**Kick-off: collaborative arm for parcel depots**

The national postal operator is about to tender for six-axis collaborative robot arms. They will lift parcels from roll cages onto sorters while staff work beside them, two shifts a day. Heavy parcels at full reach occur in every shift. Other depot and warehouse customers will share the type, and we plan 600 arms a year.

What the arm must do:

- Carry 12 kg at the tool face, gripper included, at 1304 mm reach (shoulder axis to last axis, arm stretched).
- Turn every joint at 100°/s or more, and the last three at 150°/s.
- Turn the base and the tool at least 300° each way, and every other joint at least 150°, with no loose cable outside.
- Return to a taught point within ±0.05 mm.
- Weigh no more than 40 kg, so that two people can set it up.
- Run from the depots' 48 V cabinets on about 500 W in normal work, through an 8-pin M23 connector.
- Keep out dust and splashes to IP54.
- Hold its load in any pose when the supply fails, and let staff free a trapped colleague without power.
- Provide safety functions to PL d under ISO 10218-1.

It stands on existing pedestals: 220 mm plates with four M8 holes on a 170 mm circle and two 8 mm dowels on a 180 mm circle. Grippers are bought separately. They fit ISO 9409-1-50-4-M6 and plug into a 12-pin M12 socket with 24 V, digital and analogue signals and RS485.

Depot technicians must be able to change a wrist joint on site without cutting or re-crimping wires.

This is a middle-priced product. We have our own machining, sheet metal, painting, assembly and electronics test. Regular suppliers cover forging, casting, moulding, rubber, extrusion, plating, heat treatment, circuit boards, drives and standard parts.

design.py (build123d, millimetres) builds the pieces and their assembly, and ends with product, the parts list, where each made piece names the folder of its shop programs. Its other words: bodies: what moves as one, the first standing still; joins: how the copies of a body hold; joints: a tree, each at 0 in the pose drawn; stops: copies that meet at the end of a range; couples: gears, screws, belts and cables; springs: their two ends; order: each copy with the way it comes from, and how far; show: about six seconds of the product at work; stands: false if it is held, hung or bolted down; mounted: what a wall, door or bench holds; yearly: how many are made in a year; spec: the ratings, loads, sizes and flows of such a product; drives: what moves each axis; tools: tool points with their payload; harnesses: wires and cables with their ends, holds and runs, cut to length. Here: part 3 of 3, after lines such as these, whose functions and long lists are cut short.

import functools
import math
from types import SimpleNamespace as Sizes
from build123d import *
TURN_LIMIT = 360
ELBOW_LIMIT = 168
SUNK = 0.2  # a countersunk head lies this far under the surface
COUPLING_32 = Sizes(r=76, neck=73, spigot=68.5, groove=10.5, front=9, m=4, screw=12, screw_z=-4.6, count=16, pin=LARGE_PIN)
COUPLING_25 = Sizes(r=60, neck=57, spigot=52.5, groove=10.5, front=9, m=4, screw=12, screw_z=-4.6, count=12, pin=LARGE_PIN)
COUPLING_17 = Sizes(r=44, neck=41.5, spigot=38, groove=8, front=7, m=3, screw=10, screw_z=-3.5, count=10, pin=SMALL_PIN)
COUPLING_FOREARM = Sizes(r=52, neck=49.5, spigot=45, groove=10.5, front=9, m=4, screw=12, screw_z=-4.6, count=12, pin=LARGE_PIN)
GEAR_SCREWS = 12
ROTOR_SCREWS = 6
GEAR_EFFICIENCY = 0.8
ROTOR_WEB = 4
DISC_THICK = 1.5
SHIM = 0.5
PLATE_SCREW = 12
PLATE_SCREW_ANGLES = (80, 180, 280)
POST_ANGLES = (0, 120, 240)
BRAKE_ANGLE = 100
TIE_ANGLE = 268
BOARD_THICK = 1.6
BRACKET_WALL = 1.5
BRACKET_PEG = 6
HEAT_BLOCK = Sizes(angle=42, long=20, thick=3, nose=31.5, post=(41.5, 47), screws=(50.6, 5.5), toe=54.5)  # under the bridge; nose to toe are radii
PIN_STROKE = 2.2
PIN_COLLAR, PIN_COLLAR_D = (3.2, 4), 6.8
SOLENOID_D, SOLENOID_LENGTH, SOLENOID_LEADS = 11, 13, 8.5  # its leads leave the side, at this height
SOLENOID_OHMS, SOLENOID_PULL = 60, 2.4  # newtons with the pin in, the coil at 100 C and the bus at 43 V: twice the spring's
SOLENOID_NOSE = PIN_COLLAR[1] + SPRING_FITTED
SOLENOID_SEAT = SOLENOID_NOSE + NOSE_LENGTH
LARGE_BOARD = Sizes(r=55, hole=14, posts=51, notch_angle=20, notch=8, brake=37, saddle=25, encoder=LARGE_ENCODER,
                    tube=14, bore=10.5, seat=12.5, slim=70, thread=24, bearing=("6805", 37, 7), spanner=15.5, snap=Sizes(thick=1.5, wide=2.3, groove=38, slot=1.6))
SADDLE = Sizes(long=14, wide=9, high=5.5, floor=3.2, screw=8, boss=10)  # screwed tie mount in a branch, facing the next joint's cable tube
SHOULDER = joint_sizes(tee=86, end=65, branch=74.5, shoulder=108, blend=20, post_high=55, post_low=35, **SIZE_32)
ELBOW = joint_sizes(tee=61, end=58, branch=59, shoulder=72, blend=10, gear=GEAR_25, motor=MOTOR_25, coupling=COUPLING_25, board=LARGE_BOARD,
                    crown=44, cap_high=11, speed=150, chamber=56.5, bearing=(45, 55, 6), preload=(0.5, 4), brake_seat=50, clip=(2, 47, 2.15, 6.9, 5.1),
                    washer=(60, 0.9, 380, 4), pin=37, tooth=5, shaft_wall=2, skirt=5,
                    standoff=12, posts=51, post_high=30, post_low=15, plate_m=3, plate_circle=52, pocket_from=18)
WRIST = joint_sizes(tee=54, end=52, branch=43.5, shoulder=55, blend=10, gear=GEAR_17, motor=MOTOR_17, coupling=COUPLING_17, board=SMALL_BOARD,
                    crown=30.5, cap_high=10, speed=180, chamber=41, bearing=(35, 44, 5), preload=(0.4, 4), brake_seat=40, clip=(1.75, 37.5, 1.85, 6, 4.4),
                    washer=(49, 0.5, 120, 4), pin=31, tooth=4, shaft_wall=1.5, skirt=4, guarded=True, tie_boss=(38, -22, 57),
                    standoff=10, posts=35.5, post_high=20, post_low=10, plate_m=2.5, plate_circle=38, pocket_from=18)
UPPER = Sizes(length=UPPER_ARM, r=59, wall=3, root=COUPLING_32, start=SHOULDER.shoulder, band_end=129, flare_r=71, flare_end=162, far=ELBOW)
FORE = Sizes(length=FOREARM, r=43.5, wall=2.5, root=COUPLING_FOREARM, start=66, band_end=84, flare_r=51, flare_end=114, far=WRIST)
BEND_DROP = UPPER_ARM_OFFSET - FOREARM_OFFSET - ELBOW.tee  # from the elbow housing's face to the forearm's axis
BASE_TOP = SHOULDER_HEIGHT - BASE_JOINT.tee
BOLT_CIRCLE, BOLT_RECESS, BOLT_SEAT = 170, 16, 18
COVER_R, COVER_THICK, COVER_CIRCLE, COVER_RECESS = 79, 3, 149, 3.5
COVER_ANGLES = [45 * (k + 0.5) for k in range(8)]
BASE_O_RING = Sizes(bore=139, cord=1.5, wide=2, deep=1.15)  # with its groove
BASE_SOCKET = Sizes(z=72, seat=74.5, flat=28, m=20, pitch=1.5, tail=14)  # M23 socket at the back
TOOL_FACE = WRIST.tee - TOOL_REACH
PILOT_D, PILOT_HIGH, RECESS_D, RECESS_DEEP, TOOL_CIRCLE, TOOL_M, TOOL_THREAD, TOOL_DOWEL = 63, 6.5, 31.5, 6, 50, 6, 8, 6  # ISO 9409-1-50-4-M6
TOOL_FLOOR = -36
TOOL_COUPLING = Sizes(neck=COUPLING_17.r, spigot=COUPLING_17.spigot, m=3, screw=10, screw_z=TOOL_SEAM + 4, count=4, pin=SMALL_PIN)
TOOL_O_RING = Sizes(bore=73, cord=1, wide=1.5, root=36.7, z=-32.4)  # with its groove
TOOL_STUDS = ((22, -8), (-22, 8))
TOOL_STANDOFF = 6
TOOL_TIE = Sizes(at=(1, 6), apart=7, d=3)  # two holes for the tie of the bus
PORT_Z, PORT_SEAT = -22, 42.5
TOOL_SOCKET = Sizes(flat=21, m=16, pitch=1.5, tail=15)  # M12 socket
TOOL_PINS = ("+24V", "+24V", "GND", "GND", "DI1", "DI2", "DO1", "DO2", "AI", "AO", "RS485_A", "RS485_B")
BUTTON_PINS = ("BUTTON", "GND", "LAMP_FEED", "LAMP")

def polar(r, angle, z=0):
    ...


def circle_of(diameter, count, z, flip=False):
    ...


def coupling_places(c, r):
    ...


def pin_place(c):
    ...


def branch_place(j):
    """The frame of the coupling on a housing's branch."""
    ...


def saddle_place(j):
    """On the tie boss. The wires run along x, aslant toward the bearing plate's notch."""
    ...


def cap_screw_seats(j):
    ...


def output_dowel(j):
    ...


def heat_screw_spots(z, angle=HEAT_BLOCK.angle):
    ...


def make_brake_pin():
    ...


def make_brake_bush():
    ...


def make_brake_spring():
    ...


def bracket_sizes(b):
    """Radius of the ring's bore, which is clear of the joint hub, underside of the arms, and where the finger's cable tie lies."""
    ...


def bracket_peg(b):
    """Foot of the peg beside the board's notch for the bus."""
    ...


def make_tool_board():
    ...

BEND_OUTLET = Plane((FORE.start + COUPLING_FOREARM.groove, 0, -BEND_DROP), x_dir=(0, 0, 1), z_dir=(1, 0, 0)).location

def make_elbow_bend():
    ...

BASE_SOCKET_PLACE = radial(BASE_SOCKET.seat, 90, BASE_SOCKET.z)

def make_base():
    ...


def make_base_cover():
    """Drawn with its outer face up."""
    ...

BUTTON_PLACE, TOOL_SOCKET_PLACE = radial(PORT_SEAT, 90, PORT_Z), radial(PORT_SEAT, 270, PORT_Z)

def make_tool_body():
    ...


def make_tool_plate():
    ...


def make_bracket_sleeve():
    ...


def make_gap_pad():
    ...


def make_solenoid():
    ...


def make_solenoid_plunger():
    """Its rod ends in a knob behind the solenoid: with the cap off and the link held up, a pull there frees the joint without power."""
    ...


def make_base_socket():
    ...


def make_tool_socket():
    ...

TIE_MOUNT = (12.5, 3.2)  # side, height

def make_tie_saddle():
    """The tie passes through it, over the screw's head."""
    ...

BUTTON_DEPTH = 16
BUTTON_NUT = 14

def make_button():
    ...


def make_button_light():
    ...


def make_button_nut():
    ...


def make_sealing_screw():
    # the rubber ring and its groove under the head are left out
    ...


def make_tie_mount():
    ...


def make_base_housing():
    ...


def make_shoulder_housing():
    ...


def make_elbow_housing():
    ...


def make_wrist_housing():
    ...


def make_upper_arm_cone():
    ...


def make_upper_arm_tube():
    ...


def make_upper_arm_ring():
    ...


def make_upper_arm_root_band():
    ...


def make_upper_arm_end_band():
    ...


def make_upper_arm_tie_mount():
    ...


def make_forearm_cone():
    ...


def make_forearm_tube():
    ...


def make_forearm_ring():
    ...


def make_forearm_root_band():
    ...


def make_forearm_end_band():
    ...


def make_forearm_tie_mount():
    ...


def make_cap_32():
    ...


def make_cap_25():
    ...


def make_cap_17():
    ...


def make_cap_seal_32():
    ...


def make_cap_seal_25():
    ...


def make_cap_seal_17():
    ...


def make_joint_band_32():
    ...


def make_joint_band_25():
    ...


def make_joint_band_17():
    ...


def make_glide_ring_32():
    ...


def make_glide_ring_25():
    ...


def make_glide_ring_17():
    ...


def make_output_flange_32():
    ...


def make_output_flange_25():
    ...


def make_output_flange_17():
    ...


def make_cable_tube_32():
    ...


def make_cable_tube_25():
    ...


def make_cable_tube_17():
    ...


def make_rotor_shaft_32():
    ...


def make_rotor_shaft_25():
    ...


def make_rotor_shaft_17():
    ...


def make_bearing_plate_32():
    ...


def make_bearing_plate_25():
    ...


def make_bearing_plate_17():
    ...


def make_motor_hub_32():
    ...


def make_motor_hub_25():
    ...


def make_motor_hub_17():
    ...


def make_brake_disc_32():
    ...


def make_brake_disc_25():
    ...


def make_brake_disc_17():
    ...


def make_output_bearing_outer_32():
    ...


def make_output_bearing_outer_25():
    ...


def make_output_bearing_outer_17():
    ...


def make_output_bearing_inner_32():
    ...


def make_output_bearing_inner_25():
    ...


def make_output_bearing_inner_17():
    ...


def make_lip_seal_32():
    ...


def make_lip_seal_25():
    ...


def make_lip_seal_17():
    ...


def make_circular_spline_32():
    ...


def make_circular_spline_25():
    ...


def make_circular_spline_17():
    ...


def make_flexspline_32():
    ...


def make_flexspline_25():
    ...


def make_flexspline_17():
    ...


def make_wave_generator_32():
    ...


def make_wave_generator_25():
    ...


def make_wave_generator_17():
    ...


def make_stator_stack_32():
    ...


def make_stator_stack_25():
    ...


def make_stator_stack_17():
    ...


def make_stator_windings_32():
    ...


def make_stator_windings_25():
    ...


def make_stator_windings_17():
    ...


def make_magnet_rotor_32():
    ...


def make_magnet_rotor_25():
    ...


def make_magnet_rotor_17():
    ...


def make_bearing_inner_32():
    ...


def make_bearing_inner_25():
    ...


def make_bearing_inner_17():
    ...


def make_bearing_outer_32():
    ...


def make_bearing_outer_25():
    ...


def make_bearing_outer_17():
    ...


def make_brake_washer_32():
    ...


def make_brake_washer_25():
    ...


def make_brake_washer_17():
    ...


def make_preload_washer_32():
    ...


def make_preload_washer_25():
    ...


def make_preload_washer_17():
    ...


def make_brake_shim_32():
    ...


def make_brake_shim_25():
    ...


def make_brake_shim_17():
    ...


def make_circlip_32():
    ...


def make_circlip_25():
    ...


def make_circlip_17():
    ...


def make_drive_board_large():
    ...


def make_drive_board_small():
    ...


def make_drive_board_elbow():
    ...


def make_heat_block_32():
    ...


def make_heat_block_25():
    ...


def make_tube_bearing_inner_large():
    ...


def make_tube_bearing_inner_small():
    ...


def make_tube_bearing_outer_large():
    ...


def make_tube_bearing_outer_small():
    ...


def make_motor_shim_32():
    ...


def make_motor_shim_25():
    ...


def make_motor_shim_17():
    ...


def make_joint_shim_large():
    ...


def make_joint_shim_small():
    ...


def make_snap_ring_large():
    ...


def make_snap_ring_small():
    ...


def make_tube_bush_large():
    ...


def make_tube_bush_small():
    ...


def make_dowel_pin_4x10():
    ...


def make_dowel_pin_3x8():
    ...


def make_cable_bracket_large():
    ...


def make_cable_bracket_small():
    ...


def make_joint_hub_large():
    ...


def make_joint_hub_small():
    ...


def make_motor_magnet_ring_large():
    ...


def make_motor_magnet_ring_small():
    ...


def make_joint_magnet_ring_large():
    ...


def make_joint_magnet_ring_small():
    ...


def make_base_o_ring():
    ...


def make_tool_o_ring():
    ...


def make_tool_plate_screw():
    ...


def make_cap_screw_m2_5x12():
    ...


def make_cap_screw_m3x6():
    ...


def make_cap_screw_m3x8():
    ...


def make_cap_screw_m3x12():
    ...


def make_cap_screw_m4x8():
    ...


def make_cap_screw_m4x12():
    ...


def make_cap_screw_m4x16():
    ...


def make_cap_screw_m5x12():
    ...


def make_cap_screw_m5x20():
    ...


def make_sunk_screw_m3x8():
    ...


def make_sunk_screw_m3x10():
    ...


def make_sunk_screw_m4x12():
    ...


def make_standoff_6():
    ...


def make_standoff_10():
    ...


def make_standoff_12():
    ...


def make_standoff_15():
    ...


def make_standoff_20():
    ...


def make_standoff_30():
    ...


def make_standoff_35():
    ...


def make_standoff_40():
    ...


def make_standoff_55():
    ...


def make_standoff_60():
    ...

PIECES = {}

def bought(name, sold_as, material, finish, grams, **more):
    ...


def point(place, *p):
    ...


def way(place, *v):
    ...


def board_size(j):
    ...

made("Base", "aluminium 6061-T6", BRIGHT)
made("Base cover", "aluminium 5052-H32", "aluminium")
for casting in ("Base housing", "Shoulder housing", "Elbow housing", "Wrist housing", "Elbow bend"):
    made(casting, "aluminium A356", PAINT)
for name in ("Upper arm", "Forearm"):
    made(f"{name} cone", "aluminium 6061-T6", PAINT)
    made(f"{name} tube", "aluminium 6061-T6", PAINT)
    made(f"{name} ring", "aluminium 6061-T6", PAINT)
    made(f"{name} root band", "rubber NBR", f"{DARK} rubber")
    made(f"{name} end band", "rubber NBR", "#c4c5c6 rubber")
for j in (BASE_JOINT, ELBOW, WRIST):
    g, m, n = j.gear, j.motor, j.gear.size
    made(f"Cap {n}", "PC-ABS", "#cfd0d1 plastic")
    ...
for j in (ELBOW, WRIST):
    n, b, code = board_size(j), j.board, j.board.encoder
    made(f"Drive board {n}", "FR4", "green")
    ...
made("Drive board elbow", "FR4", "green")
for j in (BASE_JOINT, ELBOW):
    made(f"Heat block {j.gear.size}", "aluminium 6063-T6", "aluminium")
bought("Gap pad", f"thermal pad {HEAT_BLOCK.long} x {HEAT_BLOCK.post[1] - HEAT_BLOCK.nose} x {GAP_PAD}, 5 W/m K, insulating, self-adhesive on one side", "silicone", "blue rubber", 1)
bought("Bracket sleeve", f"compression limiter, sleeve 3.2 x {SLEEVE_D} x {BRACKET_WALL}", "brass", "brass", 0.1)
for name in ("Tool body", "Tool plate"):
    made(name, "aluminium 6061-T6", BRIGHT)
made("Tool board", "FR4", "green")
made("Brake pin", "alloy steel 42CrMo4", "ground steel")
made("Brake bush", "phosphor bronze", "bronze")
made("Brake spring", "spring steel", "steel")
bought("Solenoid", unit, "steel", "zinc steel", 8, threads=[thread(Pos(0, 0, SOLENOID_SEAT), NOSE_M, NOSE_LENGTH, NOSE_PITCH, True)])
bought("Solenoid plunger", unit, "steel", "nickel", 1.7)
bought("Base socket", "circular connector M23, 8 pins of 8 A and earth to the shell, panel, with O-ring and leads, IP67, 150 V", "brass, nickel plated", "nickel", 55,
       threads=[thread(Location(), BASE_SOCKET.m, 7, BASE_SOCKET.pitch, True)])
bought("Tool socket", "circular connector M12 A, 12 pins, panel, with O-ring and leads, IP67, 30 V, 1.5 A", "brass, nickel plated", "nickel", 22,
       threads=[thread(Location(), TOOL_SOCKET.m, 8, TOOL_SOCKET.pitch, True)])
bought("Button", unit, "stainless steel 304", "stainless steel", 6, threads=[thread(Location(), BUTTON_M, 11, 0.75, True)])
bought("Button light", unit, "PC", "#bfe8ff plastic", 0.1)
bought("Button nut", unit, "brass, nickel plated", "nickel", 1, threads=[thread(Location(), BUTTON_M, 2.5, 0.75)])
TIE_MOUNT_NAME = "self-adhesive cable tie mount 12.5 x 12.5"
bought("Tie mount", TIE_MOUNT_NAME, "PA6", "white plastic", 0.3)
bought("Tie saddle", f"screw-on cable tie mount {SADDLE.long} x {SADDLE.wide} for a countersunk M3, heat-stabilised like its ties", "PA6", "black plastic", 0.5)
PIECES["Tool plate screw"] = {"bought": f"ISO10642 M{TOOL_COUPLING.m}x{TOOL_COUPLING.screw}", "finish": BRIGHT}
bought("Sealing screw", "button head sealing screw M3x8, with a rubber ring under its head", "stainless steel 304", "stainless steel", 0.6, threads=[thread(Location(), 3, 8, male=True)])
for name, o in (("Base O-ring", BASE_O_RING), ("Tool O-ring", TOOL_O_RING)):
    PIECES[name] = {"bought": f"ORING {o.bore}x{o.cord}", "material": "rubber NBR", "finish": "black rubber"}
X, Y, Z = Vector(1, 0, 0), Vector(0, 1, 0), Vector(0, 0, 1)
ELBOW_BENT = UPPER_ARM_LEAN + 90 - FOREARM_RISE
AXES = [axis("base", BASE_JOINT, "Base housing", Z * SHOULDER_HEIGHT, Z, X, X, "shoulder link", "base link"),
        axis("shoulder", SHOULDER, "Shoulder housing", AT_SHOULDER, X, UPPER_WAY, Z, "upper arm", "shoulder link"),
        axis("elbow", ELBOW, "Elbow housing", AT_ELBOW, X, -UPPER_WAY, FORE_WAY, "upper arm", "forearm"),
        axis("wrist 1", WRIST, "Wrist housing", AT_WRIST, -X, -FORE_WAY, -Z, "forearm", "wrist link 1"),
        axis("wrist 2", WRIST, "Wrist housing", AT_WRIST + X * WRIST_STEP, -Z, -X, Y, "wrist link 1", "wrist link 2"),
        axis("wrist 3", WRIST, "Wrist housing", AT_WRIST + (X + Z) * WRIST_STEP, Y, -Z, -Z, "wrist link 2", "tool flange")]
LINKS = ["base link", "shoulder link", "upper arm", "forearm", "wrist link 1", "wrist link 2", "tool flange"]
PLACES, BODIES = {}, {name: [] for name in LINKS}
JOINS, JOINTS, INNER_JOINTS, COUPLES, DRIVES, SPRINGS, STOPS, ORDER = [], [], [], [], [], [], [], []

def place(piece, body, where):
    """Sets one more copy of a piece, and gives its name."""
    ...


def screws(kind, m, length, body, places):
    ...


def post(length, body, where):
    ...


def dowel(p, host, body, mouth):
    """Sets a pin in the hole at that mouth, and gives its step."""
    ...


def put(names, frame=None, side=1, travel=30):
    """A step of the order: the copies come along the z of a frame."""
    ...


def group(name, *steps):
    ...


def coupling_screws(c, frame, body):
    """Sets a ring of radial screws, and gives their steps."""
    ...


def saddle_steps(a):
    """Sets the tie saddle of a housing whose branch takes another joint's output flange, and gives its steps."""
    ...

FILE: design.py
def build_module(a):
    """Sets all copies of one joint module, with their joins, its axis and drive, and the steps that build it."""
    j, g, at, out, rotor, pin = a.j, a.j.gear, a.at, a.out, f"{a.name} rotor", f"{a.name} brake pin"
    deep, brake = j.seam + 30, at * Pos(polar(j.pin, BRAKE_ANGLE, j.plate_back))

    def sized(piece, body, z=0, frame=at):
        return place(f"{piece} {g.size}", body, frame * Pos(0, 0, z))

    def on_board(piece, body, frame=at, z=j.board_z):
        return place(f"{piece} {board_size(j)}", body, frame * Pos(0, 0, z))

    a.housing = place(a.casting, a.case, at)
    stack, a.windings = sized("Stator stack", a.case), sized("Stator windings", a.case)
    flex, generator = sized("Flexspline", a.output, frame=out), sized("Wave generator", rotor)
    gear = [sized("Output bearing outer", a.case), sized("Circular spline", a.case), sized("Lip seal", a.case), sized("Output bearing inner", a.output, frame=out), flex, generator]
    gear_screws = screws("Cap", g.m, g.screw, a.case, [at * p for p in circle_of(g.circle, GEAR_SCREWS, j.seat - g.thick, flip=True)])
    shaft, magnets, disc = sized("Rotor shaft", rotor), sized("Magnet rotor", rotor), sized("Brake disc", rotor, j.disc)  # the disc can slip
    clutch = [disc, sized("Brake shim", rotor, j.disc + DISC_THICK), sized("Brake washer", rotor, j.disc + DISC_THICK + SHIM),
              sized("Brake shim", rotor, j.clip_z - SHIM), sized("Circlip", rotor, j.clip_z)]
    bearing = [sized("Bearing inner", rotor, j.bearing_z), sized("Bearing outer", a.case, j.bearing_z)]
    rotor_screws = screws("Cap", g.hub_m, 8, rotor, [at * p for p in circle_of(g.hub_circle, ROTOR_SCREWS, j.input_end + ROTOR_WEB)])
    flange, tube = sized("Output flange", a.output, frame=out), sized("Cable tube", a.output, frame=out)
    flange_screws = screws("Cap", g.m, g.out_screw, a.output, [out * p for p in circle_of(g.out_circle, GEAR_SCREWS, -j.coupling.front, flip=True)])
    preload, plate = sized("Preload washer", a.case, j.bearing_end), sized("Bearing plate", a.case)
    bush, a.solenoid, spring = place("Brake bush", a.case, brake), place("Solenoid", a.case, brake), place("Brake spring", a.case, brake * Pos(0, 0, PIN_COLLAR[1]))
    bolt, plunger = place("Brake pin", pin, brake), place("Solenoid plunger", pin, brake)
    plate_screws = screws("Cap", j.plate_m, PLATE_SCREW, a.case, [at * Pos(polar(j.plate_circle, k, j.plate_back)) for k in PLATE_SCREW_ANGLES])
    motor_encoder = [sized("Motor hub", rotor), on_board("Motor magnet ring", rotor)]
    steady = [on_board("Tube bearing outer", rotor, z=j.steady_z), on_board("Tube bearing inner", a.output, out, j.steady_z)]  # the inner ring floats on the tube
    snap = on_board("Snap ring", rotor, z=j.steady_z)
    shims = [sized("Motor shim", rotor, j.shaft_end), on_board("Joint shim", a.output, out, j.tube_step)]
    joint_encoder = [on_board("Joint hub", a.output, out), on_board("Joint magnet ring", a.output, out)]
    bushes = [on_board("Tube bush", a.output, out * Rot(180, 0, 0), j.coupling.front), on_board("Tube bush", a.output, out, j.tube_end)]
    dowels = [dowel(j.coupling.pin, flange, a.output, out * mouth) for mouth in (pin_place(j.coupling), Pos(output_dowel(j)))]
    cooling = []
    if j.board is LARGE_BOARD:
        block, pad = sized("Heat block", a.case, j.plate_back, at * Rot(0, 0, HEAT_BLOCK.angle)), place("Gap pad", a.case, at * Location((0, 0, j.board_z), HEAT_BLOCK.angle))
        cooling = [block, screws("Cap", 3, 8, a.case, [at * Pos(p) for p in heat_screw_spots(j.plate_back + HEAT_BLOCK.thick)]), pad]
        JOINS.append([pad, block, "glue"])
    standoffs = [post(j.standoff, a.case, at * Rot(0, 0, k) * Pos(j.board.posts, 0, j.plate_back)) for k in POST_ANGLES]
    a.board = place("Drive board elbow", a.case, at * Pos(0, 0, j.board_z)) if j is ELBOW else on_board("Drive board", a.case)
    a.bracket = on_board("Cable bracket", a.case)
    sleeves = [place("Bracket sleeve", a.case, at * Pos(polar(j.board.posts, k, j.board_top))) for k in POST_ANGLES]  # the board is clamped through metal
    posts = [post(length, a.case, at * Rot(0, 0, k) * Pos(j.posts, 0, j.post_foot)) for k, length in zip(POST_ANGLES, j.post_lengths)]
    if j.posts != j.board.posts:
        posts += screws("Cap", 3, 8, a.case, [at * Pos(polar(j.board.posts, k, j.board_top + BRACKET_WALL)) for k in POST_ANGLES])
    lid = [sized("Cap", a.case, j.seam), sized("Cap seal", a.case, j.seam)]
    lid_screws = [place("Sealing screw", a.case, at * Pos(0, 0, j.seam) * Pos(p)) for p in cap_screw_seats(j)]
    a.glide, a.band = sized("Glide ring", a.output, frame=out), sized("Joint band", a.output, frame=out)

    JOINS.extend([[stack, a.housing, "glue"], [magnets, shaft, "glue"], [bearing[0], shaft, "press"], [tube, flange, "glue"], [bush, plate, "press"],
                  [bolt, plunger, "glue"], [steady[0], motor_encoder[0], "glue"], [*motor_encoder, "glue"], [*joint_encoder, "glue"], [lid[1], lid[0], "overmould"],
                  *[[name, tube, "press"] for name in bushes], *[[name, a.bracket, "press"] for name in sleeves]])
    parent, child = sorted((a.case, a.output), key=LINKS.index)
    sense = 1 if child == a.case else -1
    line = {"at": point(at, 0, 0, j.tee), "axis": way(at, 0, 0, sense)}
    travel = [ELBOW_BENT - ELBOW_LIMIT, ELBOW_BENT + ELBOW_LIMIT] if j is ELBOW else [-TURN_LIMIT, TURN_LIMIT]
    # There are no hard stops: the controller keeps these ranges, and keeps the links apart within them.
    JOINTS.append({"name": a.name, "type": "hinge", "on": parent, "moves": child, **line, "range": travel})
    INNER_JOINTS.append({"name": rotor, "type": "hinge", "on": a.case, "moves": rotor, **line})
    INNER_JOINTS.append({"name": pin, "type": "slide", "on": a.case, "moves": pin, "at": point(brake, 0, 0, 0), "axis": way(at, 0, 0, -1), "range": [0, PIN_STROKE]})
    COUPLES.append({"follows": rotor, "drive": a.name, "ratio": sense * g.ratio, "between": [generator, flex], "unit": True})
    lasting = min(g.average, round(j.motor.torque * g.ratio * GEAR_EFFICIENCY))  # what both gear and motor give without end
    DRIVES.append({"joint": a.name, "by": [stack, magnets], "rated": lasting, "peak": g.peak, "speed": j.speed, "brake": True})
    SPRINGS.append({"copy": spring, "from": [pin, point(brake, 0, 0, PIN_COLLAR[1])], "to": [a.case, point(brake, 0, 0, SOLENOID_NOSE)]})
    STOPS.extend([{"joint": pin, "at": 0, "between": [plunger, a.solenoid]}, {"joint": pin, "at": PIN_STROKE, "between": [bolt, bush]}])

    a.steps = group(
        f"{a.name} module", put(a.housing), *saddle_steps(a), put([stack, a.windings], at, 1, deep), put(gear, at, -1, 80), put(gear_screws, at, -1, 50),
        group(rotor, put(shaft), put(magnets, at, -1, 50), *[put(name, at) for name in clutch], put(bearing, at)), put(f"@{rotor}", at, 1, deep), put(rotor_screws, at, 1, deep),
        group(f"{a.name} output", put(flange), *dowels, put(tube, at), put(bushes[0], at, -1)), put(f"@{a.name} output", at, -1, deep), put(flange_screws, at, -1),
        put(preload, at, 1, deep), group(f"{a.name} plate", put(plate), put(bush, at)), put(f"@{a.name} plate", at, 1, deep), put(plate_screws, at, 1, deep),
        *[put(names, at, 1, deep) for names in (standoffs, *cooling)],
        group(f"{a.name} brake", put([a.solenoid, plunger]), put(spring, at, -1), put(bolt, at, -1)), put(f"@{a.name} brake", at, 1, deep),
        group(f"{a.name} motor hub", put(motor_encoder[0]), put(steady, at, -1), put(snap, at, -1), put(motor_encoder[1], at)),
        put(shims[0], at, 1, deep), put(f"@{a.name} motor hub", at, 1, deep), put(a.board, at, 1, deep), put(shims[1], at, 1, deep),
        group(f"{a.name} encoder", put(joint_encoder[0]), put(joint_encoder[1], at, -1)), put(f"@{a.name} encoder", at, 1, deep), put(bushes[1], at, 1, deep),
        group(f"{a.name} bracket", put(a.bracket), put(sleeves, at)), put(f"@{a.name} bracket", at, 1, deep), put(posts, at, 1, deep))
    # The bands are endless: each waits stretched on a housing while its coupling is screwed, and is then slid into its groove
    a.closing = [{"put": [a.band], "in_place": "opened"}, {"put": [a.glide], "in_place": "opened"},
                 # The seal is injected onto the cap in a second mould
                 group(f"{a.name} cap", put(lid[0]), {"put": [lid[1]], "in_place": "poured"}), put(f"@{a.name} cap", at, 1, 50), put(lid_screws, at)]


def build_link(name, link, root, far, body, tied_at):
    """Sets a tube, bonded to its two couplings in a jig that takes their pins, with tie mounts inside; gives its group and its two bands."""
    cone, end = place(f"{name} cone", body, root), place(f"{name} ring", body, far)
    tube = place(f"{name} tube", body, root * Pos(0, 0, link.flare_end - link.start - link.root.groove))
    steps = [put(cone), dowel(link.root.pin, cone, body, root * pin_place(link.root)), put(tube, root),
             group(f"{name} end", put(end), dowel(link.far.coupling.pin, end, body, far * pin_place(link.far.coupling))), put(f"@{name} end", root)]
    JOINS.extend([[tube, cone, "glue"], [tube, end, "glue"]])
    bought(f"{name} tie mount", f"{TIE_MOUNT_NAME}, for a {2 * (link.r - link.wall):g} bore", "PA6", "white plastic", 0.3)
    for mouth, deep in tied_at:
        pad = place(f"{name} tie mount", body, mouth * Plane((link.r - link.wall, 0, deep), x_dir=Z, z_dir=-X).location)
        JOINS.append([pad, tube, "glue"])
        steps.append({"put": [pad], "path": [way(mouth, -link.r / 2, 0, 0), way(mouth, 0, 0, -deep - 20)]})
    return group(name, *steps), [place(f"{name} root band", body, root), place(f"{name} end band", body, far)]


for a in AXES:
    build_module(a)
J1, J2, J3, J4, J5, J6 = AXES
UPPER_ROOT, UPPER_END, FORE_ROOT, FORE_END = J2.at * branch_place(SHOULDER), J3.at * branch_place(ELBOW), J3.out * BEND_OUTLET, J4.at * branch_place(WRIST)
upper_steps, upper_bands = build_link("Upper arm", UPPER, UPPER_ROOT, UPPER_END, "upper arm", [(UPPER_ROOT, 70), (UPPER_END, 45)])
fore_steps, fore_bands = build_link("Forearm", FORE, FORE_ROOT, FORE_END, "forearm", [(FORE_END, 40)])
UNDER_BASE, TOOL = Location((0, 0, COVER_RECESS), (180, 0, 0)), J6.out
NUT_SEAT = math.sqrt(COUPLING_17.spigot**2 - (BUTTON_NUT / 2) ** 2) - PORT_SEAT
TOOL_SCREW_SPOTS = [TOOL * p for p in coupling_places(TOOL_COUPLING, TOOL_COUPLING.neck - SUNK)]
TOOL_BOARD_Z = TOOL_FLOOR + TOOL_STANDOFF
MOUNT_PLACE = Plane(polar(52, 150, BASE_TOP - COUPLING_32.front), x_dir=polar(1, 230), z_dir=-Z).location


def mount(a, frame, side, body):
    """The steps that build a module and screw it into the coupling at that frame."""
    return [a.steps, put(f"@{a.name} module", frame, side, 40), *coupling_screws(a.j.coupling, frame, body)]


ORDER += [put(place("Base", "base link", Location())), put(place("Base socket", "base link", BASE_SOCKET_PLACE), BASE_SOCKET_PLACE),
          *mount(J1, J1.out, 1, "base link"), put(place("Tie mount", "base link", MOUNT_PLACE), MOUNT_PLACE, 1, BASE_TOP), *mount(J2, J2.out, 1, "shoulder link"),
          upper_steps, put("@Upper arm", UPPER_ROOT), *coupling_screws(COUPLING_32, UPPER_ROOT, "upper arm"), *mount(J3, UPPER_END, -1, "upper arm"),
          put(place("Elbow bend", "forearm", J3.out), J3.out, -1), *coupling_screws(COUPLING_25, J3.out, "forearm"),
          fore_steps, put("@Forearm", FORE_ROOT), *coupling_screws(COUPLING_FOREARM, FORE_ROOT, "forearm"), *mount(J4, FORE_END, -1, "forearm"),
          *mount(J5, J4.out, -1, "wrist link 1"), *mount(J6, J5.out, -1, "wrist link 2"),
          group("tool flange", put(place("Tool body", "tool flange", TOOL)),
                put([place(name, "tool flange", TOOL * BUTTON_PLACE) for name in ("Button", "Button light")], TOOL * BUTTON_PLACE),
                put(place("Button nut", "tool flange", TOOL * BUTTON_PLACE * Pos(0, 0, NUT_SEAT)), TOOL * BUTTON_PLACE, -1, 15),
                put(place("Tool socket", "tool flange", TOOL * TOOL_SOCKET_PLACE), TOOL * TOOL_SOCKET_PLACE),
                group("tool plate", put(place("Tool plate", "tool flange", TOOL)), put(place("Tool O-ring", "tool flange", TOOL * Pos(0, 0, TOOL_O_RING.z)), TOOL),
                      dowel(TOOL_COUPLING.pin, "Tool plate-1", "tool flange", TOOL * pin_place(TOOL_COUPLING)),
                      put([post(TOOL_STANDOFF, "tool flange", TOOL * Pos(x, y, TOOL_FLOOR)) for x, y in TOOL_STUDS], TOOL),
                      put(place("Tool board", "tool flange", TOOL * Pos(0, 0, TOOL_BOARD_Z)), TOOL),
                      put(screws("Cap", 3, 6, "tool flange", [TOOL * Pos(x, y, TOOL_BOARD_Z + BOARD_THICK) for x, y in TOOL_STUDS]), TOOL)),
                put("@tool plate", TOOL, -1), *[put(place("Tool plate screw", "tool flange", p), p, travel=20) for p in TOOL_SCREW_SPOTS]),
          put("@tool flange", TOOL, -1), *coupling_screws(COUPLING_17, TOOL, "tool flange"),
          put(place("Base O-ring", "base link", UNDER_BASE * Pos(0, 0, -BASE_O_RING.deep / 2)), UNDER_BASE), put(place("Base cover", "base link", UNDER_BASE), UNDER_BASE),
          put(screws("Sunk", 3, 8, "base link", [UNDER_BASE * Pos(polar(COVER_CIRCLE / 2, -k, COVER_THICK - SUNK)) for k in COVER_ANGLES]), UNDER_BASE),
          *[step for a in AXES for step in a.closing], *[{"put": [band], "in_place": "opened"} for band in upper_bands + fore_bands]]
JOINS.append(["Tie mount-1", "Output flange 32-1", "glue"])
JOINS.append(["Button light-1", "Button-1", "glue"])  # the ring comes fixed in the button as it is sold

# ================================================================ wiring
# Rails:
#   48 V, 10.4 A in normal work, from the cabinet through the base socket; three wires a pole chain it from board to board.
#     The controller slows any move that would draw more than 20 A (960 W): the axes don't give full torque at full speed all at once.
#     As far as the elbow, the cabinet's 20 A fuse guards 3 x AWG20 of PTFE wire (21 A in the bundle) and three contacts of 8 A or more.
#     From there on, the 5 A time-lag fuse F1 of the elbow's board guards 3 x AWG26 (7.9 A) and three 2 A contacts. The tool board has a 1 A fuse of its own.
#   Mains and the braking resistor are in the cabinet, where 0 V is earthed (PELV). The socket's shell earths the base.
#     Each other link drains to 0 V through its board: a plated hole under a standoff, then 1 Mohm and 10 nF. No bearing carries that current.
#   5 V, 1 A and twice 3.3 V, 0.25 A are made on each drive board; 24 V, 1 A and 3.3 V on the tool board, each straight from the 48 V.
# On each joint's drive board:
#   motor: gate driver U2 and bridge Q1 to Q6, plug J3 (15 A, 30 A peak in the three large joints; 5 A, 10 A peak in the wrist); shunts limit the current.
#   brake: 1 A fuse F2 for its AWG26 leads (3.3 A) and plug J4 (2 A), then switches Q7 (controller) and Q8 (guard) in series.
#     48 V and 0.8 A for 0.05 s draw the pin, one joint after the other, and a fifth of that, by pulses, holds it.
#   monitor: a second processor U11, with its own 3.3 V, crystal, current amplifiers U14 to U16, reader U8 and transceiver U13, keeps the limits of force, speed and position.
#     It and controller U1 compare their readings, and each reports to the cabinet, which cuts the 48 V if they differ or one falls silent.
#   guard: the monitor, watchdog U9 and bus supervisor U10 each open Q8 and disable the gate driver, whatever the controller does.
#   encoders: readers U7 (motor), and U6 and U8 (joint; opposite each other, so that run-out cancels) face their rings and need no cable.
#     The controller stores the joint's turn as the bus falls; if the angle differs at the next start, the pendant asks for the pose to be confirmed.
#   bus: power at J1 and data at J5 toward the housing's branch, power at J2 and data at J6 through the cable tube.
# On the tool board: power at J1, data at J4, tool socket at J2, lit button at J3. Converter U2 feeds only the tool's side; it can be switched off, and limits its own current.
# The stop button is on the cabinet's pendant. It ramps the drives down, cuts the 48 V and drains the bus through the braking resistor.
# Under 40 V each guard stops its bridge and lets the spring push the brake pin in, even while a coasting motor feeds the bus.
POWER_WIRES = (("+48V", "red"), ("GND", "black")) * 3
DATA_WIRES = (("CANH", "yellow"), ("CANL", "green"))
BRANCH_PLUGS, TUBE_PLUGS, TOOL_PLUGS = ("J1", "J5"), ("J2", "J6"), ("J1", "J4")  # power, data
LEAD_COLOURS = ("brown", "red", "blue", "black", "white", "grey", "pink", "violet", "orange", "tan", "yellow", "green")
BUS_AMPS = {"socket": 10.4, "base": 10.4, "shoulder": 8.5, "upper arm": 5.5, "forearm": 3.6, "wrist 1": 2.6, "wrist 2": 1.6, "wrist 3": 0.6}  # in normal work
CABINET_FUSE, WRIST_FUSE, TOOL_FUSE, BRAKE_FUSE = 20, 5, 1, 1
WRIST_RAIL, BRAKE_RAIL, TOOL_INLET = "WRIST_48V", "BRAKE_48V", "BUS_48V"  # behind the elbow's fuse, behind a brake's, and before the tool's
# Each section of the bus is two leads in the same ties: six fine-stranded power wires, loose so that each twists on its own, and the data pair, twisted at a lay of 20.
# A joint's turn is taken by the stretch on its axis. Over the cable tube alone, a full turn asks 2500 degrees a metre in base and shoulder (AWG20 bears 2550)
# and 3280 in the wrist (AWG26 bears 3950); in base and shoulder the wires run on along the axis past the tube, which brings it to 2250.
HEAVY_BUS = Sizes(lead="power", wires=POWER_WIRES, wire="AWG20", r=2, aside=-1)
LIGHT_BUS = Sizes(lead="power", wires=POWER_WIRES, wire="AWG26", r=1.3, aside=-0.6)
DATA_BUS = Sizes(lead="data", wires=DATA_WIRES, wire="AWG26", r=1, aside=2)
# Free lengths
MOTOR_LEAD = {32: 88, 25: 72, 17: 75}
BRAKE_LEAD = {32: 56, 25: 52, 17: 48}
BUS_LENGTHS = {"socket": ((65,), (55,)),  # power, data
               "base": ((80, 320, 27), (60, 320, 26)),
               "shoulder": ((40, 70, 232, 27), (29, 75, 234, 26)),
               "upper arm": ((40, 195, 310, 150, 40), (29, 195, 310, 150, 29)),
               "forearm": ((30, 670, 130, 28), (26, 670, 130, 16)),
               "wrist 1": ((18, 159, 50, 28), (21, 161, 55, 16)),
               "wrist 2": ((18, 159, 50, 28), (21, 161, 55, 16)),
               "wrist 3": ((18, 168, 30), (21, 170, 23))}
SOCKET_LEAD, BUTTON_LEAD = 24, 22
HARNESSES = []


def plug(board, ref, **more):
    return {"board": board, "ref": ref, **more}


def plugs(board, refs, **more):
    return [plug(board, ref, **more) for ref in refs]


def threaded_plugs(a, **more):
    """The heavy power lead's crimps are pushed into their housing after they have passed the cable tube. All other plugs pass it whole."""
    power, data = plugs(a.board, TUBE_PLUGS, **more)
    return [{**power, "fitted_in_place": True}, data]

def leads(name, after, unit, board_end, run, wires):
    """The wires that a bought unit comes with, crimped into a plug."""
    HARNESSES.append({"name": name, "after": after, "ends": {"unit": {"by": "lead", **unit}, "board": board_end}, "runs": [["unit", *run, "board"]],
                      "wires": [[net, f"unit.{k}", f"board.{k}", kind, amps] for k, (net, kind, amps) in enumerate(wires, 1)]})


def through_notch(j, side):
    return polar(j.chamber - j.board.notch / 2, side * j.board.notch_angle)


def joint_leads(a):
    j, m, n, notch = a.j, a.j.motor, a.j.gear.size, through_notch(a.j, 1)
    root, height, large = m.d / 2 - m.rim, j.stack_end + m.overhang / 2, j.board is LARGE_BOARD
    start = polar(root, 360 / m.slots, height)
    over = polar(j.board.r - 7, 36, j.board_top + 7) if large else polar(j.board.r - 5, 40, j.board_top + 21)
    leads(f"{a.name} motor", f"@{a.name} bracket", {"on": a.windings, "at": point(a.at, *start), "out": way(a.at, 1, 0, 0), "row": way(a.at, 0, 1, 0), "pitch": 2.2},
          plug(a.board, "J3", **({"out": way(a.at, 1, 0, 0)} if large else {})),
          [MOTOR_LEAD[n], point(a.at, max(start.X + 9, notch.X), notch.Y - 2, j.plate - 2), point(a.at, notch.X - 2, notch.Y, j.board_z), point(a.at, *over)],
          [(net, f"AWG{16 if large else 20} {colour} PTFE", 15 if large else 5) for net, colour in zip("UVW" if large else "WVU", ("brown", "black", "grey"))])
    # The solenoid's thread stops it at any angle. Its leads are cut for the worst, as drawn: they leave on the far side. What is spare at another angle is wound round it.
    coil = polar(j.pin, BRAKE_ANGLE, j.plate_back + SOLENOID_SEAT + SOLENOID_LEADS)
    outlet = {"on": a.solenoid, "at": point(a.at, *(coil + polar(SOLENOID_D / 2, 30))), "out": way(a.at, *polar(1, 30)), "row": way(a.at, 0, 0, 1), "pitch": 1.2}
    leads(f"{a.name} brake", f"@{a.name} bracket", outlet, plug(a.board, "J4"), [BRAKE_LEAD[n], *[point(a.at, *(coil + polar(SOLENOID_D / 2 + 3, k, 2))) for k in (345, 290)]],
          [(BRAKE_RAIL, "AWG26 red PTFE", 48 / SOLENOID_OHMS), ("BRAKE", "AWG26 blue PTFE", 48 / SOLENOID_OHMS)])


def down_the_tube(a, past=0):
    """In an arch from the bracket's finger, and along the axis. The two leads lie side by side."""
    j = a.j
    arch = 5, (j.tube_end + j.board_z + j.board.saddle) / 2 + 4
    return [a.at * Rot(0, 0, TIE_ANGLE) * Pos(r, 0, z) for r, z in (arch, (0, j.tube_end - 2), (0, j.tee), (0, -j.coupling.front - past))]


def out_of_the_branch(a):
    """Down through the notches of board and plate, and to the middle of the branch's mouth."""
    j, notch = a.j, through_notch(a.j, -1)
    return [point(a.at, *p) for p in ((notch.X, notch.Y, j.plate_back), (j.chamber + 4, notch.Y / 2, j.plate - 4), (j.mouth - j.coupling.front - 5, 0, j.tee + 1))]


def tie(copy, seat, **more):
    """The wires lie on the seat, and run along its x."""
    return Sizes(copy=copy, seat=seat, more=more)


def tied(mount, k=1):
    return tie(f"{mount}-{k}", PLACES[mount][k - 1] * Pos(0, 0, TIE_MOUNT[1]))


def at_finger(a, **more):
    return tie(a.bracket, a.at * Rot(0, 0, TIE_ANGLE) * Pos(bracket_sizes(a.j.board)[2], 0, a.j.board_z + a.j.board.saddle), **more)


def at_peg(a, **more):
    return tie(a.bracket, a.at * Plane(bracket_peg(a.j.board) + (1, 0, a.j.board_z + BRACKET_PEG / 2), x_dir=Z, z_dir=X).location, **more)


def from_saddle_to_peg(a):
    """The saddle faces the mouth of the other joint's cable tube, so that no twist reaches the notches."""
    seat = a.at * saddle_place(a.j) * Pos(0, 0, SADDLE.high)
    return [seat * Pos(-11, 0, 1), tie(a.saddle, seat), out_of_the_branch(a)[0], at_peg(a)]


def bus(name, after, firsts, way_points, seconds, power, plus="+48V"):
    """One section of the bus, past points and ties: its power lead and its data lead. Between two mounts in one tube the power wires are bundled."""
    for size, first, second, lengths in zip((power, DATA_BUS), firsts, seconds, map(iter, BUS_LENGTHS[name])):
        holds, runs, amps = {}, [{"via": ["in", next(lengths)]}], round(BUS_AMPS[name] / 3, 2) if size is power else 0.05
        for spot in way_points:
            if isinstance(spot, Sizes):
                hold = f"tie {len(holds) + 1}"
                holds[hold] = {"tie": spot.copy, "at": point(spot.seat, 0, size.aside, size.r), "along": way(spot.seat, 1, 0, 0), **spot.more}
                runs[-1]["via"].append(hold)
                runs.append({"via": [hold, next(lengths)]})
            else:
                runs[-1]["via"].append(point(spot, 0, size.aside, 0) if isinstance(spot, Location) else spot)
        runs[-1]["via"].append("out")
        for run in runs:
            if size is DATA_BUS:
                run["cover"] = "twisted"
            elif run in runs[1:-1] and len(run["via"]) == 3:
                run["cover"] = "ties"
        HARNESSES.append({"name": f"{name} {size.lead}", "after": after, "ends": {"in": first, "out": second}, "holds": holds, "runs": runs,
                          "wires": [[net.replace("+48V", plus), f"in.{k}", f"out.{k}", f"{size.wire} {colour} PTFE flex", amps] for k, (net, colour) in enumerate(size.wires, 1)]})


def inlet(angles, middle):
    """The base socket's leads that leave it at those angles."""
    tail = BASE_SOCKET_PLACE * Pos(0, 0, -BASE_SOCKET.tail)
    return {"on": "Base socket-1", "by": "lead", "at": point(tail, middle, 0, 0), "out": way(tail, 0, 0, -1), "pins": {str(k): point(tail, *polar(5, a)) for k, a in enumerate(angles, 1)}}


def inline(side, other, end):
    """One half of the two plug pairs that lie just inside the base cover."""
    return [{"by": kind, "at": at, "out": [side, 0, 0], "mates": f"{other} {lead}.{end}"} for lead, kind, at in (("power", "Mini-Fit 2x3", [-20, 40, 25]), ("data", "JST SM 2", [-20, 38, 42]))]


for a in AXES:
    joint_leads(a)
SOCKET_PINS = [45 * (k - 0.5) for k in range(8)]
BASE_LOOP = [tied("Tie mount"), [-52, 0, 70], [-35, -8, 42], [-8, -3, 45], [0, 0, 70]]
THROUGH_BEND = [point(J3.out, 18, 0, -BEND_DROP + 20), point(FORE_ROOT, 0, 0, 0), tied("Forearm tie mount")]
TOOL_LOOP = [TOOL * Pos(-7, -1, -16), TOOL * Pos(-15, 3, -21), TOOL * Pos(-10, 6, -26), tie("Tool board-1", TOOL * Pos(*TOOL_TIE.at, TOOL_BOARD_Z + BOARD_THICK))]
bus("socket", "Base socket-1", [inlet(SOCKET_PINS[2:], -1.5), inlet(SOCKET_PINS[:2], 4.5)], [], inline(1, "base", "in"), HEAVY_BUS)
bus("base", "Tie mount-1", inline(-1, "socket", "out"), [*BASE_LOOP, *down_the_tube(J1)[::-1], at_finger(J1)], threaded_plugs(J1), HEAVY_BUS)
# A section that joins two modules is laid, tied and plugged in the first on the bench, while its branch is open.
# Its tail goes straight through the other's cable tube as the two are brought together, and is tied and plugged under that one's cap.
bus("shoulder", "@base bracket", plugs(J1.board, BRANCH_PLUGS), [*from_saddle_to_peg(J1)[::-1], *down_the_tube(J2, 18)[::-1], at_finger(J2, after="@shoulder module")],
    threaded_plugs(J2, after="@shoulder module"), HEAVY_BUS)
# The upper arm's section is tied into its tube on the bench, while both ends are open.
bus("upper arm", "Upper arm tie mount-2", plugs(J2.board, BRANCH_PLUGS, after="@Upper arm"),
    [at_peg(J2, after="@Upper arm"), *out_of_the_branch(J2), *[tied("Upper arm tie mount", k) for k in (1, 2)], *out_of_the_branch(J3)[::-1],
     at_peg(J3, after="@elbow module")], plugs(J3.board, BRANCH_PLUGS, after="@elbow module"), HEAVY_BUS)
bus("forearm", "@Forearm", plugs(J3.board, TUBE_PLUGS), [at_finger(J3), *down_the_tube(J3), *THROUGH_BEND, *out_of_the_branch(J4)[::-1], at_peg(J4, after="@wrist 1 module")],
    plugs(J4.board, BRANCH_PLUGS, after="@wrist 1 module"), LIGHT_BUS, plus=f"{WRIST_RAIL}>+48V")
for a, b in ((J4, J5), (J5, J6)):  # laid like the shoulder's; a wrist comes off with its leads, and no crimp is drawn
    coupled = f"@{b.name} module"
    bus(a.name, f"@{b.name} bracket", plugs(a.board, TUBE_PLUGS, after=coupled), [at_finger(a, after=coupled), *down_the_tube(a, 6), *from_saddle_to_peg(b)],
        plugs(b.board, BRANCH_PLUGS), LIGHT_BUS)
bus("wrist 3", "Tool board-1", plugs(J6.board, TUBE_PLUGS, after="@tool flange"), [at_finger(J6, after="@tool flange"), *down_the_tube(J6), *TOOL_LOOP],
    plugs("Tool board-1", TOOL_PLUGS), LIGHT_BUS, plus=f"+48V>{TOOL_INLET}")
for name, spot, deep, ref, length, nets in (("Tool socket", TOOL_SOCKET_PLACE, TOOL_SOCKET.tail, "J2", SOCKET_LEAD, TOOL_PINS),
                                            ("Button", BUTTON_PLACE, BUTTON_DEPTH, "J3", BUTTON_LEAD, BUTTON_PINS)):
    leads(f"{name} leads", "@tool plate", {"on": f"{name}-1", "at": point(TOOL * spot, 0, 0, -deep), "out": way(TOOL * spot, 0, 0, -1), "row": way(TOOL * spot, 0, 1, 0), "pitch": 0.9},
          plug("Tool board-1", ref), [length], [(net, f"AWG28 {colour} PTFE", 0.5) for net, colour in zip(nets, LEAD_COLOURS)])


def copies(piece, shape):
    return [where * shape for where in PLACES[piece]]


if __name__ == "__main__":
    assembly = Compound(children=[
        *copies("Base", make_base()),  # Base
        *copies("Base cover", make_base_cover()),  # Base cover
        *copies("Base socket", make_base_socket()),  # Base socket
        *copies("Tie mount", make_tie_mount()),  # Tie mount
        *copies("Base housing", make_base_housing()),  # Base housing
        *copies("Shoulder housing", make_shoulder_housing()),  # Shoulder housing
        *copies("Elbow housing", make_elbow_housing()),  # Elbow housing
        *copies("Wrist housing", make_wrist_housing()),  # Wrist housing
        *copies("Upper arm cone", make_upper_arm_cone()),  # Upper arm cone
        *copies("Upper arm tube", make_upper_arm_tube()),  # Upper arm tube
        *copies("Upper arm ring", make_upper_arm_ring()),  # Upper arm ring
        *copies("Upper arm root band", make_upper_arm_root_band()),  # Upper arm root band
        *copies("Upper arm end band", make_upper_arm_end_band()),  # Upper arm end band
        *copies("Upper arm tie mount", make_upper_arm_tie_mount()),  # Upper arm tie mount
        *copies("Forearm cone", make_forearm_cone()),  # Forearm cone
        *copies("Forearm tube", make_forearm_tube()),  # Forearm tube
        *copies("Forearm ring", make_forearm_ring()),  # Forearm ring
        *copies("Forearm root band", make_forearm_root_band()),  # Forearm root band
        *copies("Forearm end band", make_forearm_end_band()),  # Forearm end band
        *copies("Forearm tie mount", make_forearm_tie_mount()),  # Forearm tie mount
        *copies("Elbow bend", make_elbow_bend()),  # Elbow bend
        *copies("Cap 32", make_cap_32()),  # Cap 32
        *copies("Cap 25", make_cap_25()),  # Cap 25
        *copies("Cap 17", make_cap_17()),  # Cap 17
        *copies("Cap seal 32", make_cap_seal_32()),  # Cap seal 32
        *copies("Cap seal 25", make_cap_seal_25()),  # Cap seal 25
        *copies("Cap seal 17", make_cap_seal_17()),  # Cap seal 17
        *copies("Joint band 32", make_joint_band_32()),  # Joint band 32
        *copies("Joint band 25", make_joint_band_25()),  # Joint band 25
        *copies("Joint band 17", make_joint_band_17()),  # Joint band 17
        *copies("Glide ring 32", make_glide_ring_32()),  # Glide ring 32
        *copies("Glide ring 25", make_glide_ring_25()),  # Glide ring 25
        *copies("Glide ring 17", make_glide_ring_17()),  # Glide ring 17
        *copies("Output flange 32", make_output_flange_32()),  # Output flange 32
        *copies("Output flange 25", make_output_flange_25()),  # Output flange 25
        *copies("Output flange 17", make_output_flange_17()),  # Output flange 17
        *copies("Cable tube 32", make_cable_tube_32()),  # Cable tube 32
        *copies("Cable tube 25", make_cable_tube_25()),  # Cable tube 25
        *copies("Cable tube 17", make_cable_tube_17()),  # Cable tube 17
        *copies("Rotor shaft 32", make_rotor_shaft_32()),  # Rotor shaft 32
        *copies("Rotor shaft 25", make_rotor_shaft_25()),  # Rotor shaft 25
        *copies("Rotor shaft 17", make_rotor_shaft_17()),  # Rotor shaft 17
        *copies("Bearing plate 32", make_bearing_plate_32()),  # Bearing plate 32
        *copies("Bearing plate 25", make_bearing_plate_25()),  # Bearing plate 25
        *copies("Bearing plate 17", make_bearing_plate_17()),  # Bearing plate 17
        *copies("Motor hub 32", make_motor_hub_32()),  # Motor hub 32
        *copies("Motor hub 25", make_motor_hub_25()),  # Motor hub 25
        *copies("Motor hub 17", make_motor_hub_17()),  # Motor hub 17
        *copies("Brake disc 32", make_brake_disc_32()),  # Brake disc 32
        *copies("Brake disc 25", make_brake_disc_25()),  # Brake disc 25
        *copies("Brake disc 17", make_brake_disc_17()),  # Brake disc 17
        *copies("Output bearing outer 32", make_output_bearing_outer_32()),  # Output bearing outer 32
        *copies("Output bearing outer 25", make_output_bearing_outer_25()),  # Output bearing outer 25
        *copies("Output bearing outer 17", make_output_bearing_outer_17()),  # Output bearing outer 17
        *copies("Output bearing inner 32", make_output_bearing_inner_32()),  # Output bearing inner 32
        *copies("Output bearing inner 25", make_output_bearing_inner_25()),  # Output bearing inner 25
        *copies("Output bearing inner 17", make_output_bearing_inner_17()),  # Output bearing inner 17
        *copies("Lip seal 32", make_lip_seal_32()),  # Lip seal 32
        *copies("Lip seal 25", make_lip_seal_25()),  # Lip seal 25
        *copies("Lip seal 17", make_lip_seal_17()),  # Lip seal 17
        *copies("Circular spline 32", make_circular_spline_32()),  # Circular spline 32
        *copies("Circular spline 25", make_circular_spline_25()),  # Circular spline 25
        *copies("Circular spline 17", make_circular_spline_17()),  # Circular spline 17
        *copies("Flexspline 32", make_flexspline_32()),  # Flexspline 32
        *copies("Flexspline 25", make_flexspline_25()),  # Flexspline 25
        *copies("Flexspline 17", make_flexspline_17()),  # Flexspline 17
        *copies("Wave generator 32", make_wave_generator_32()),  # Wave generator 32
        *copies("Wave generator 25", make_wave_generator_25()),  # Wave generator 25
        *copies("Wave generator 17", make_wave_generator_17()),  # Wave generator 17
        *copies("Stator stack 32", make_stator_stack_32()),  # Stator stack 32
        *copies("Stator stack 25", make_stator_stack_25()),  # Stator stack 25
        *copies("Stator stack 17", make_stator_stack_17()),  # Stator stack 17
        *copies("Stator windings 32", make_stator_windings_32()),  # Stator windings 32
        *copies("Stator windings 25", make_stator_windings_25()),  # Stator windings 25
        *copies("Stator windings 17", make_stator_windings_17()),  # Stator windings 17
        *copies("Magnet rotor 32", make_magnet_rotor_32()),  # Magnet rotor 32
        *copies("Magnet rotor 25", make_magnet_rotor_25()),  # Magnet rotor 25
        *copies("Magnet rotor 17", make_magnet_rotor_17()),  # Magnet rotor 17
        *copies("Bearing inner 32", make_bearing_inner_32()),  # Bearing inner 32
        *copies("Bearing inner 25", make_bearing_inner_25()),  # Bearing inner 25
        *copies("Bearing inner 17", make_bearing_inner_17()),  # Bearing inner 17
        *copies("Bearing outer 32", make_bearing_outer_32()),  # Bearing outer 32
        *copies("Bearing outer 25", make_bearing_outer_25()),  # Bearing outer 25
        *copies("Bearing outer 17", make_bearing_outer_17()),  # Bearing outer 17
        *copies("Brake washer 32", make_brake_washer_32()),  # Brake washer 32
        *copies("Brake washer 25", make_brake_washer_25()),  # Brake washer 25
        *copies("Brake washer 17", make_brake_washer_17()),  # Brake washer 17
        *copies("Preload washer 32", make_preload_washer_32()),  # Preload washer 32
        *copies("Preload washer 25", make_preload_washer_25()),  # Preload washer 25
        *copies("Preload washer 17", make_preload_washer_17()),  # Preload washer 17
        *copies("Brake shim 32", make_brake_shim_32()),  # Brake shim 32
        *copies("Brake shim 25", make_brake_shim_25()),  # Brake shim 25
        *copies("Brake shim 17", make_brake_shim_17()),  # Brake shim 17
        *copies("Circlip 32", make_circlip_32()),  # Circlip 32
        *copies("Circlip 25", make_circlip_25()),  # Circlip 25
        *copies("Circlip 17", make_circlip_17()),  # Circlip 17
        *copies("Drive board large", make_drive_board_large()),  # Drive board large
        *copies("Drive board small", make_drive_board_small()),  # Drive board small
        *copies("Drive board elbow", make_drive_board_elbow()),  # Drive board elbow
        *copies("Heat block 32", make_heat_block_32()),  # Heat block 32
        *copies("Heat block 25", make_heat_block_25()),  # Heat block 25
        *copies("Gap pad", make_gap_pad()),  # Gap pad
        *copies("Tube bearing inner large", make_tube_bearing_inner_large()),  # Tube bearing inner large
        *copies("Tube bearing inner small", make_tube_bearing_inner_small()),  # Tube bearing inner small
        *copies("Tube bearing outer large", make_tube_bearing_outer_large()),  # Tube bearing outer large
        *copies("Tube bearing outer small", make_tube_bearing_outer_small()),  # Tube bearing outer small
        *copies("Motor shim 32", make_motor_shim_32()),  # Motor shim 32
        *copies("Motor shim 25", make_motor_shim_25()),  # Motor shim 25
        *copies("Motor shim 17", make_motor_shim_17()),  # Motor shim 17
        *copies("Joint shim large", make_joint_shim_large()),  # Joint shim large
        *copies("Joint shim small", make_joint_shim_small()),  # Joint shim small
        *copies("Snap ring large", make_snap_ring_large()),  # Snap ring large
        *copies("Snap ring small", make_snap_ring_small()),  # Snap ring small
        *copies("Tie saddle", make_tie_saddle()),  # Tie saddle
        *copies("Tube bush large", make_tube_bush_large()),  # Tube bush large
        *copies("Tube bush small", make_tube_bush_small()),  # Tube bush small
        *copies("Bracket sleeve", make_bracket_sleeve()),  # Bracket sleeve
        *copies("Dowel pin 4x10", make_dowel_pin_4x10()),  # Dowel pin 4x10
        *copies("Dowel pin 3x8", make_dowel_pin_3x8()),  # Dowel pin 3x8
        *copies("Cable bracket large", make_cable_bracket_large()),  # Cable bracket large
        *copies("Cable bracket small", make_cable_bracket_small()),  # Cable bracket small
        *copies("Joint hub large", make_joint_hub_large()),  # Joint hub large
        *copies("Joint hub small", make_joint_hub_small()),  # Joint hub small
        *copies("Motor magnet ring large", make_motor_magnet_ring_large()),  # Motor magnet ring large
        *copies("Motor magnet ring small", make_motor_magnet_ring_small()),  # Motor magnet ring small
        *copies("Joint magnet ring large", make_joint_magnet_ring_large()),  # Joint magnet ring large
        *copies("Joint magnet ring small", make_joint_magnet_ring_small()),  # Joint magnet ring small
        *copies("Brake pin", make_brake_pin()),  # Brake pin
        *copies("Brake bush", make_brake_bush()),  # Brake bush
        *copies("Brake spring", make_brake_spring()),  # Brake spring
        *copies("Solenoid", make_solenoid()),  # Solenoid
        *copies("Solenoid plunger", make_solenoid_plunger()),  # Solenoid plunger
        *copies("Tool body", make_tool_body()),  # Tool body
        *copies("Tool plate", make_tool_plate()),  # Tool plate
        *copies("Tool board", make_tool_board()),  # Tool board
        *copies("Tool socket", make_tool_socket()),  # Tool socket
        *copies("Button", make_button()),  # Button
        *copies("Button light", make_button_light()),  # Button light
        *copies("Button nut", make_button_nut()),  # Button nut
        *copies("Sealing screw", make_sealing_screw()),  # Sealing screw
        *copies("Base O-ring", make_base_o_ring()),  # Base O-ring
        *copies("Tool O-ring", make_tool_o_ring()),  # Tool O-ring
        *copies("Tool plate screw", make_tool_plate_screw()),  # Tool plate screw
        *copies("Cap screw M2.5x12", make_cap_screw_m2_5x12()),  # Cap screw M2.5x12
        *copies("Cap screw M3x6", make_cap_screw_m3x6()),  # Cap screw M3x6
        *copies("Cap screw M3x8", make_cap_screw_m3x8()),  # Cap screw M3x8
        *copies("Cap screw M3x12", make_cap_screw_m3x12()),  # Cap screw M3x12
        *copies("Cap screw M4x8", make_cap_screw_m4x8()),  # Cap screw M4x8
        *copies("Cap screw M4x12", make_cap_screw_m4x12()),  # Cap screw M4x12
        *copies("Cap screw M4x16", make_cap_screw_m4x16()),  # Cap screw M4x16
        *copies("Cap screw M5x12", make_cap_screw_m5x12()),  # Cap screw M5x12
        *copies("Cap screw M5x20", make_cap_screw_m5x20()),  # Cap screw M5x20
        *copies("Sunk screw M3x8", make_sunk_screw_m3x8()),  # Sunk screw M3x8
        *copies("Sunk screw M3x10", make_sunk_screw_m3x10()),  # Sunk screw M3x10
        *copies("Sunk screw M4x12", make_sunk_screw_m4x12()),  # Sunk screw M4x12
        *copies("Standoff 6", make_standoff_6()),  # Standoff 6
        *copies("Standoff 10", make_standoff_10()),  # Standoff 10
        *copies("Standoff 12", make_standoff_12()),  # Standoff 12
        *copies("Standoff 15", make_standoff_15()),  # Standoff 15
        *copies("Standoff 20", make_standoff_20()),  # Standoff 20
        *copies("Standoff 30", make_standoff_30()),  # Standoff 30
        *copies("Standoff 35", make_standoff_35()),  # Standoff 35
        *copies("Standoff 40", make_standoff_40()),  # Standoff 40
        *copies("Standoff 55", make_standoff_55()),  # Standoff 55
        *copies("Standoff 60", make_standoff_60()),  # Standoff 60
    ])

product = {
    "name": "Six-axis collaborative robot arm, 12 kg, 1304 mm",
    "yearly": 600,
    "pieces": PIECES,
    "bodies": BODIES,
    "joins": JOINS,
    "joints": JOINTS + INNER_JOINTS,
    "couples": COUPLES,
    "drives": DRIVES,
    "springs": SPRINGS,
    "stops": STOPS,
    "tools": [{"on": "Tool plate-1", "at": point(TOOL, 0, 0, TOOL_FACE), "payload_kg": 12}],
    "harnesses": HARNESSES,
    "order": ORDER,
    "stands": False,
    "mounted": ["Base-1"],
    "show": [{"move": {"base": -20, "shoulder": 70, "elbow": 25, "wrist 1": 45, "wrist 2": 0, "wrist 3": 0}, "seconds": 1.2},
             {"move": {"shoulder": 82, "elbow": 17, "wrist 1": 25}, "seconds": 0.6},
             {"move": {"base": 40, "shoulder": 55, "elbow": 30, "wrist 1": 20, "wrist 2": 60, "wrist 3": 180}, "seconds": 1.2},
             {"move": {"base": 110, "shoulder": 85, "elbow": 30, "wrist 1": 35, "wrist 2": 0, "wrist 3": 360}, "seconds": 1.3},
             {"move": {"base": 0, "shoulder": 0, "elbow": 0, "wrist 1": 0, "wrist 2": 0, "wrist 3": 0}, "seconds": 2.2}],
    "spec": {"grams": 33500, "volts": 48, "watts": 500, "ip": 54, "mates": [["Tool plate-1", f"PCD {TOOL_CIRCLE}"], ["Base-1", f"PCD {BOLT_CIRCLE}"]]},
}
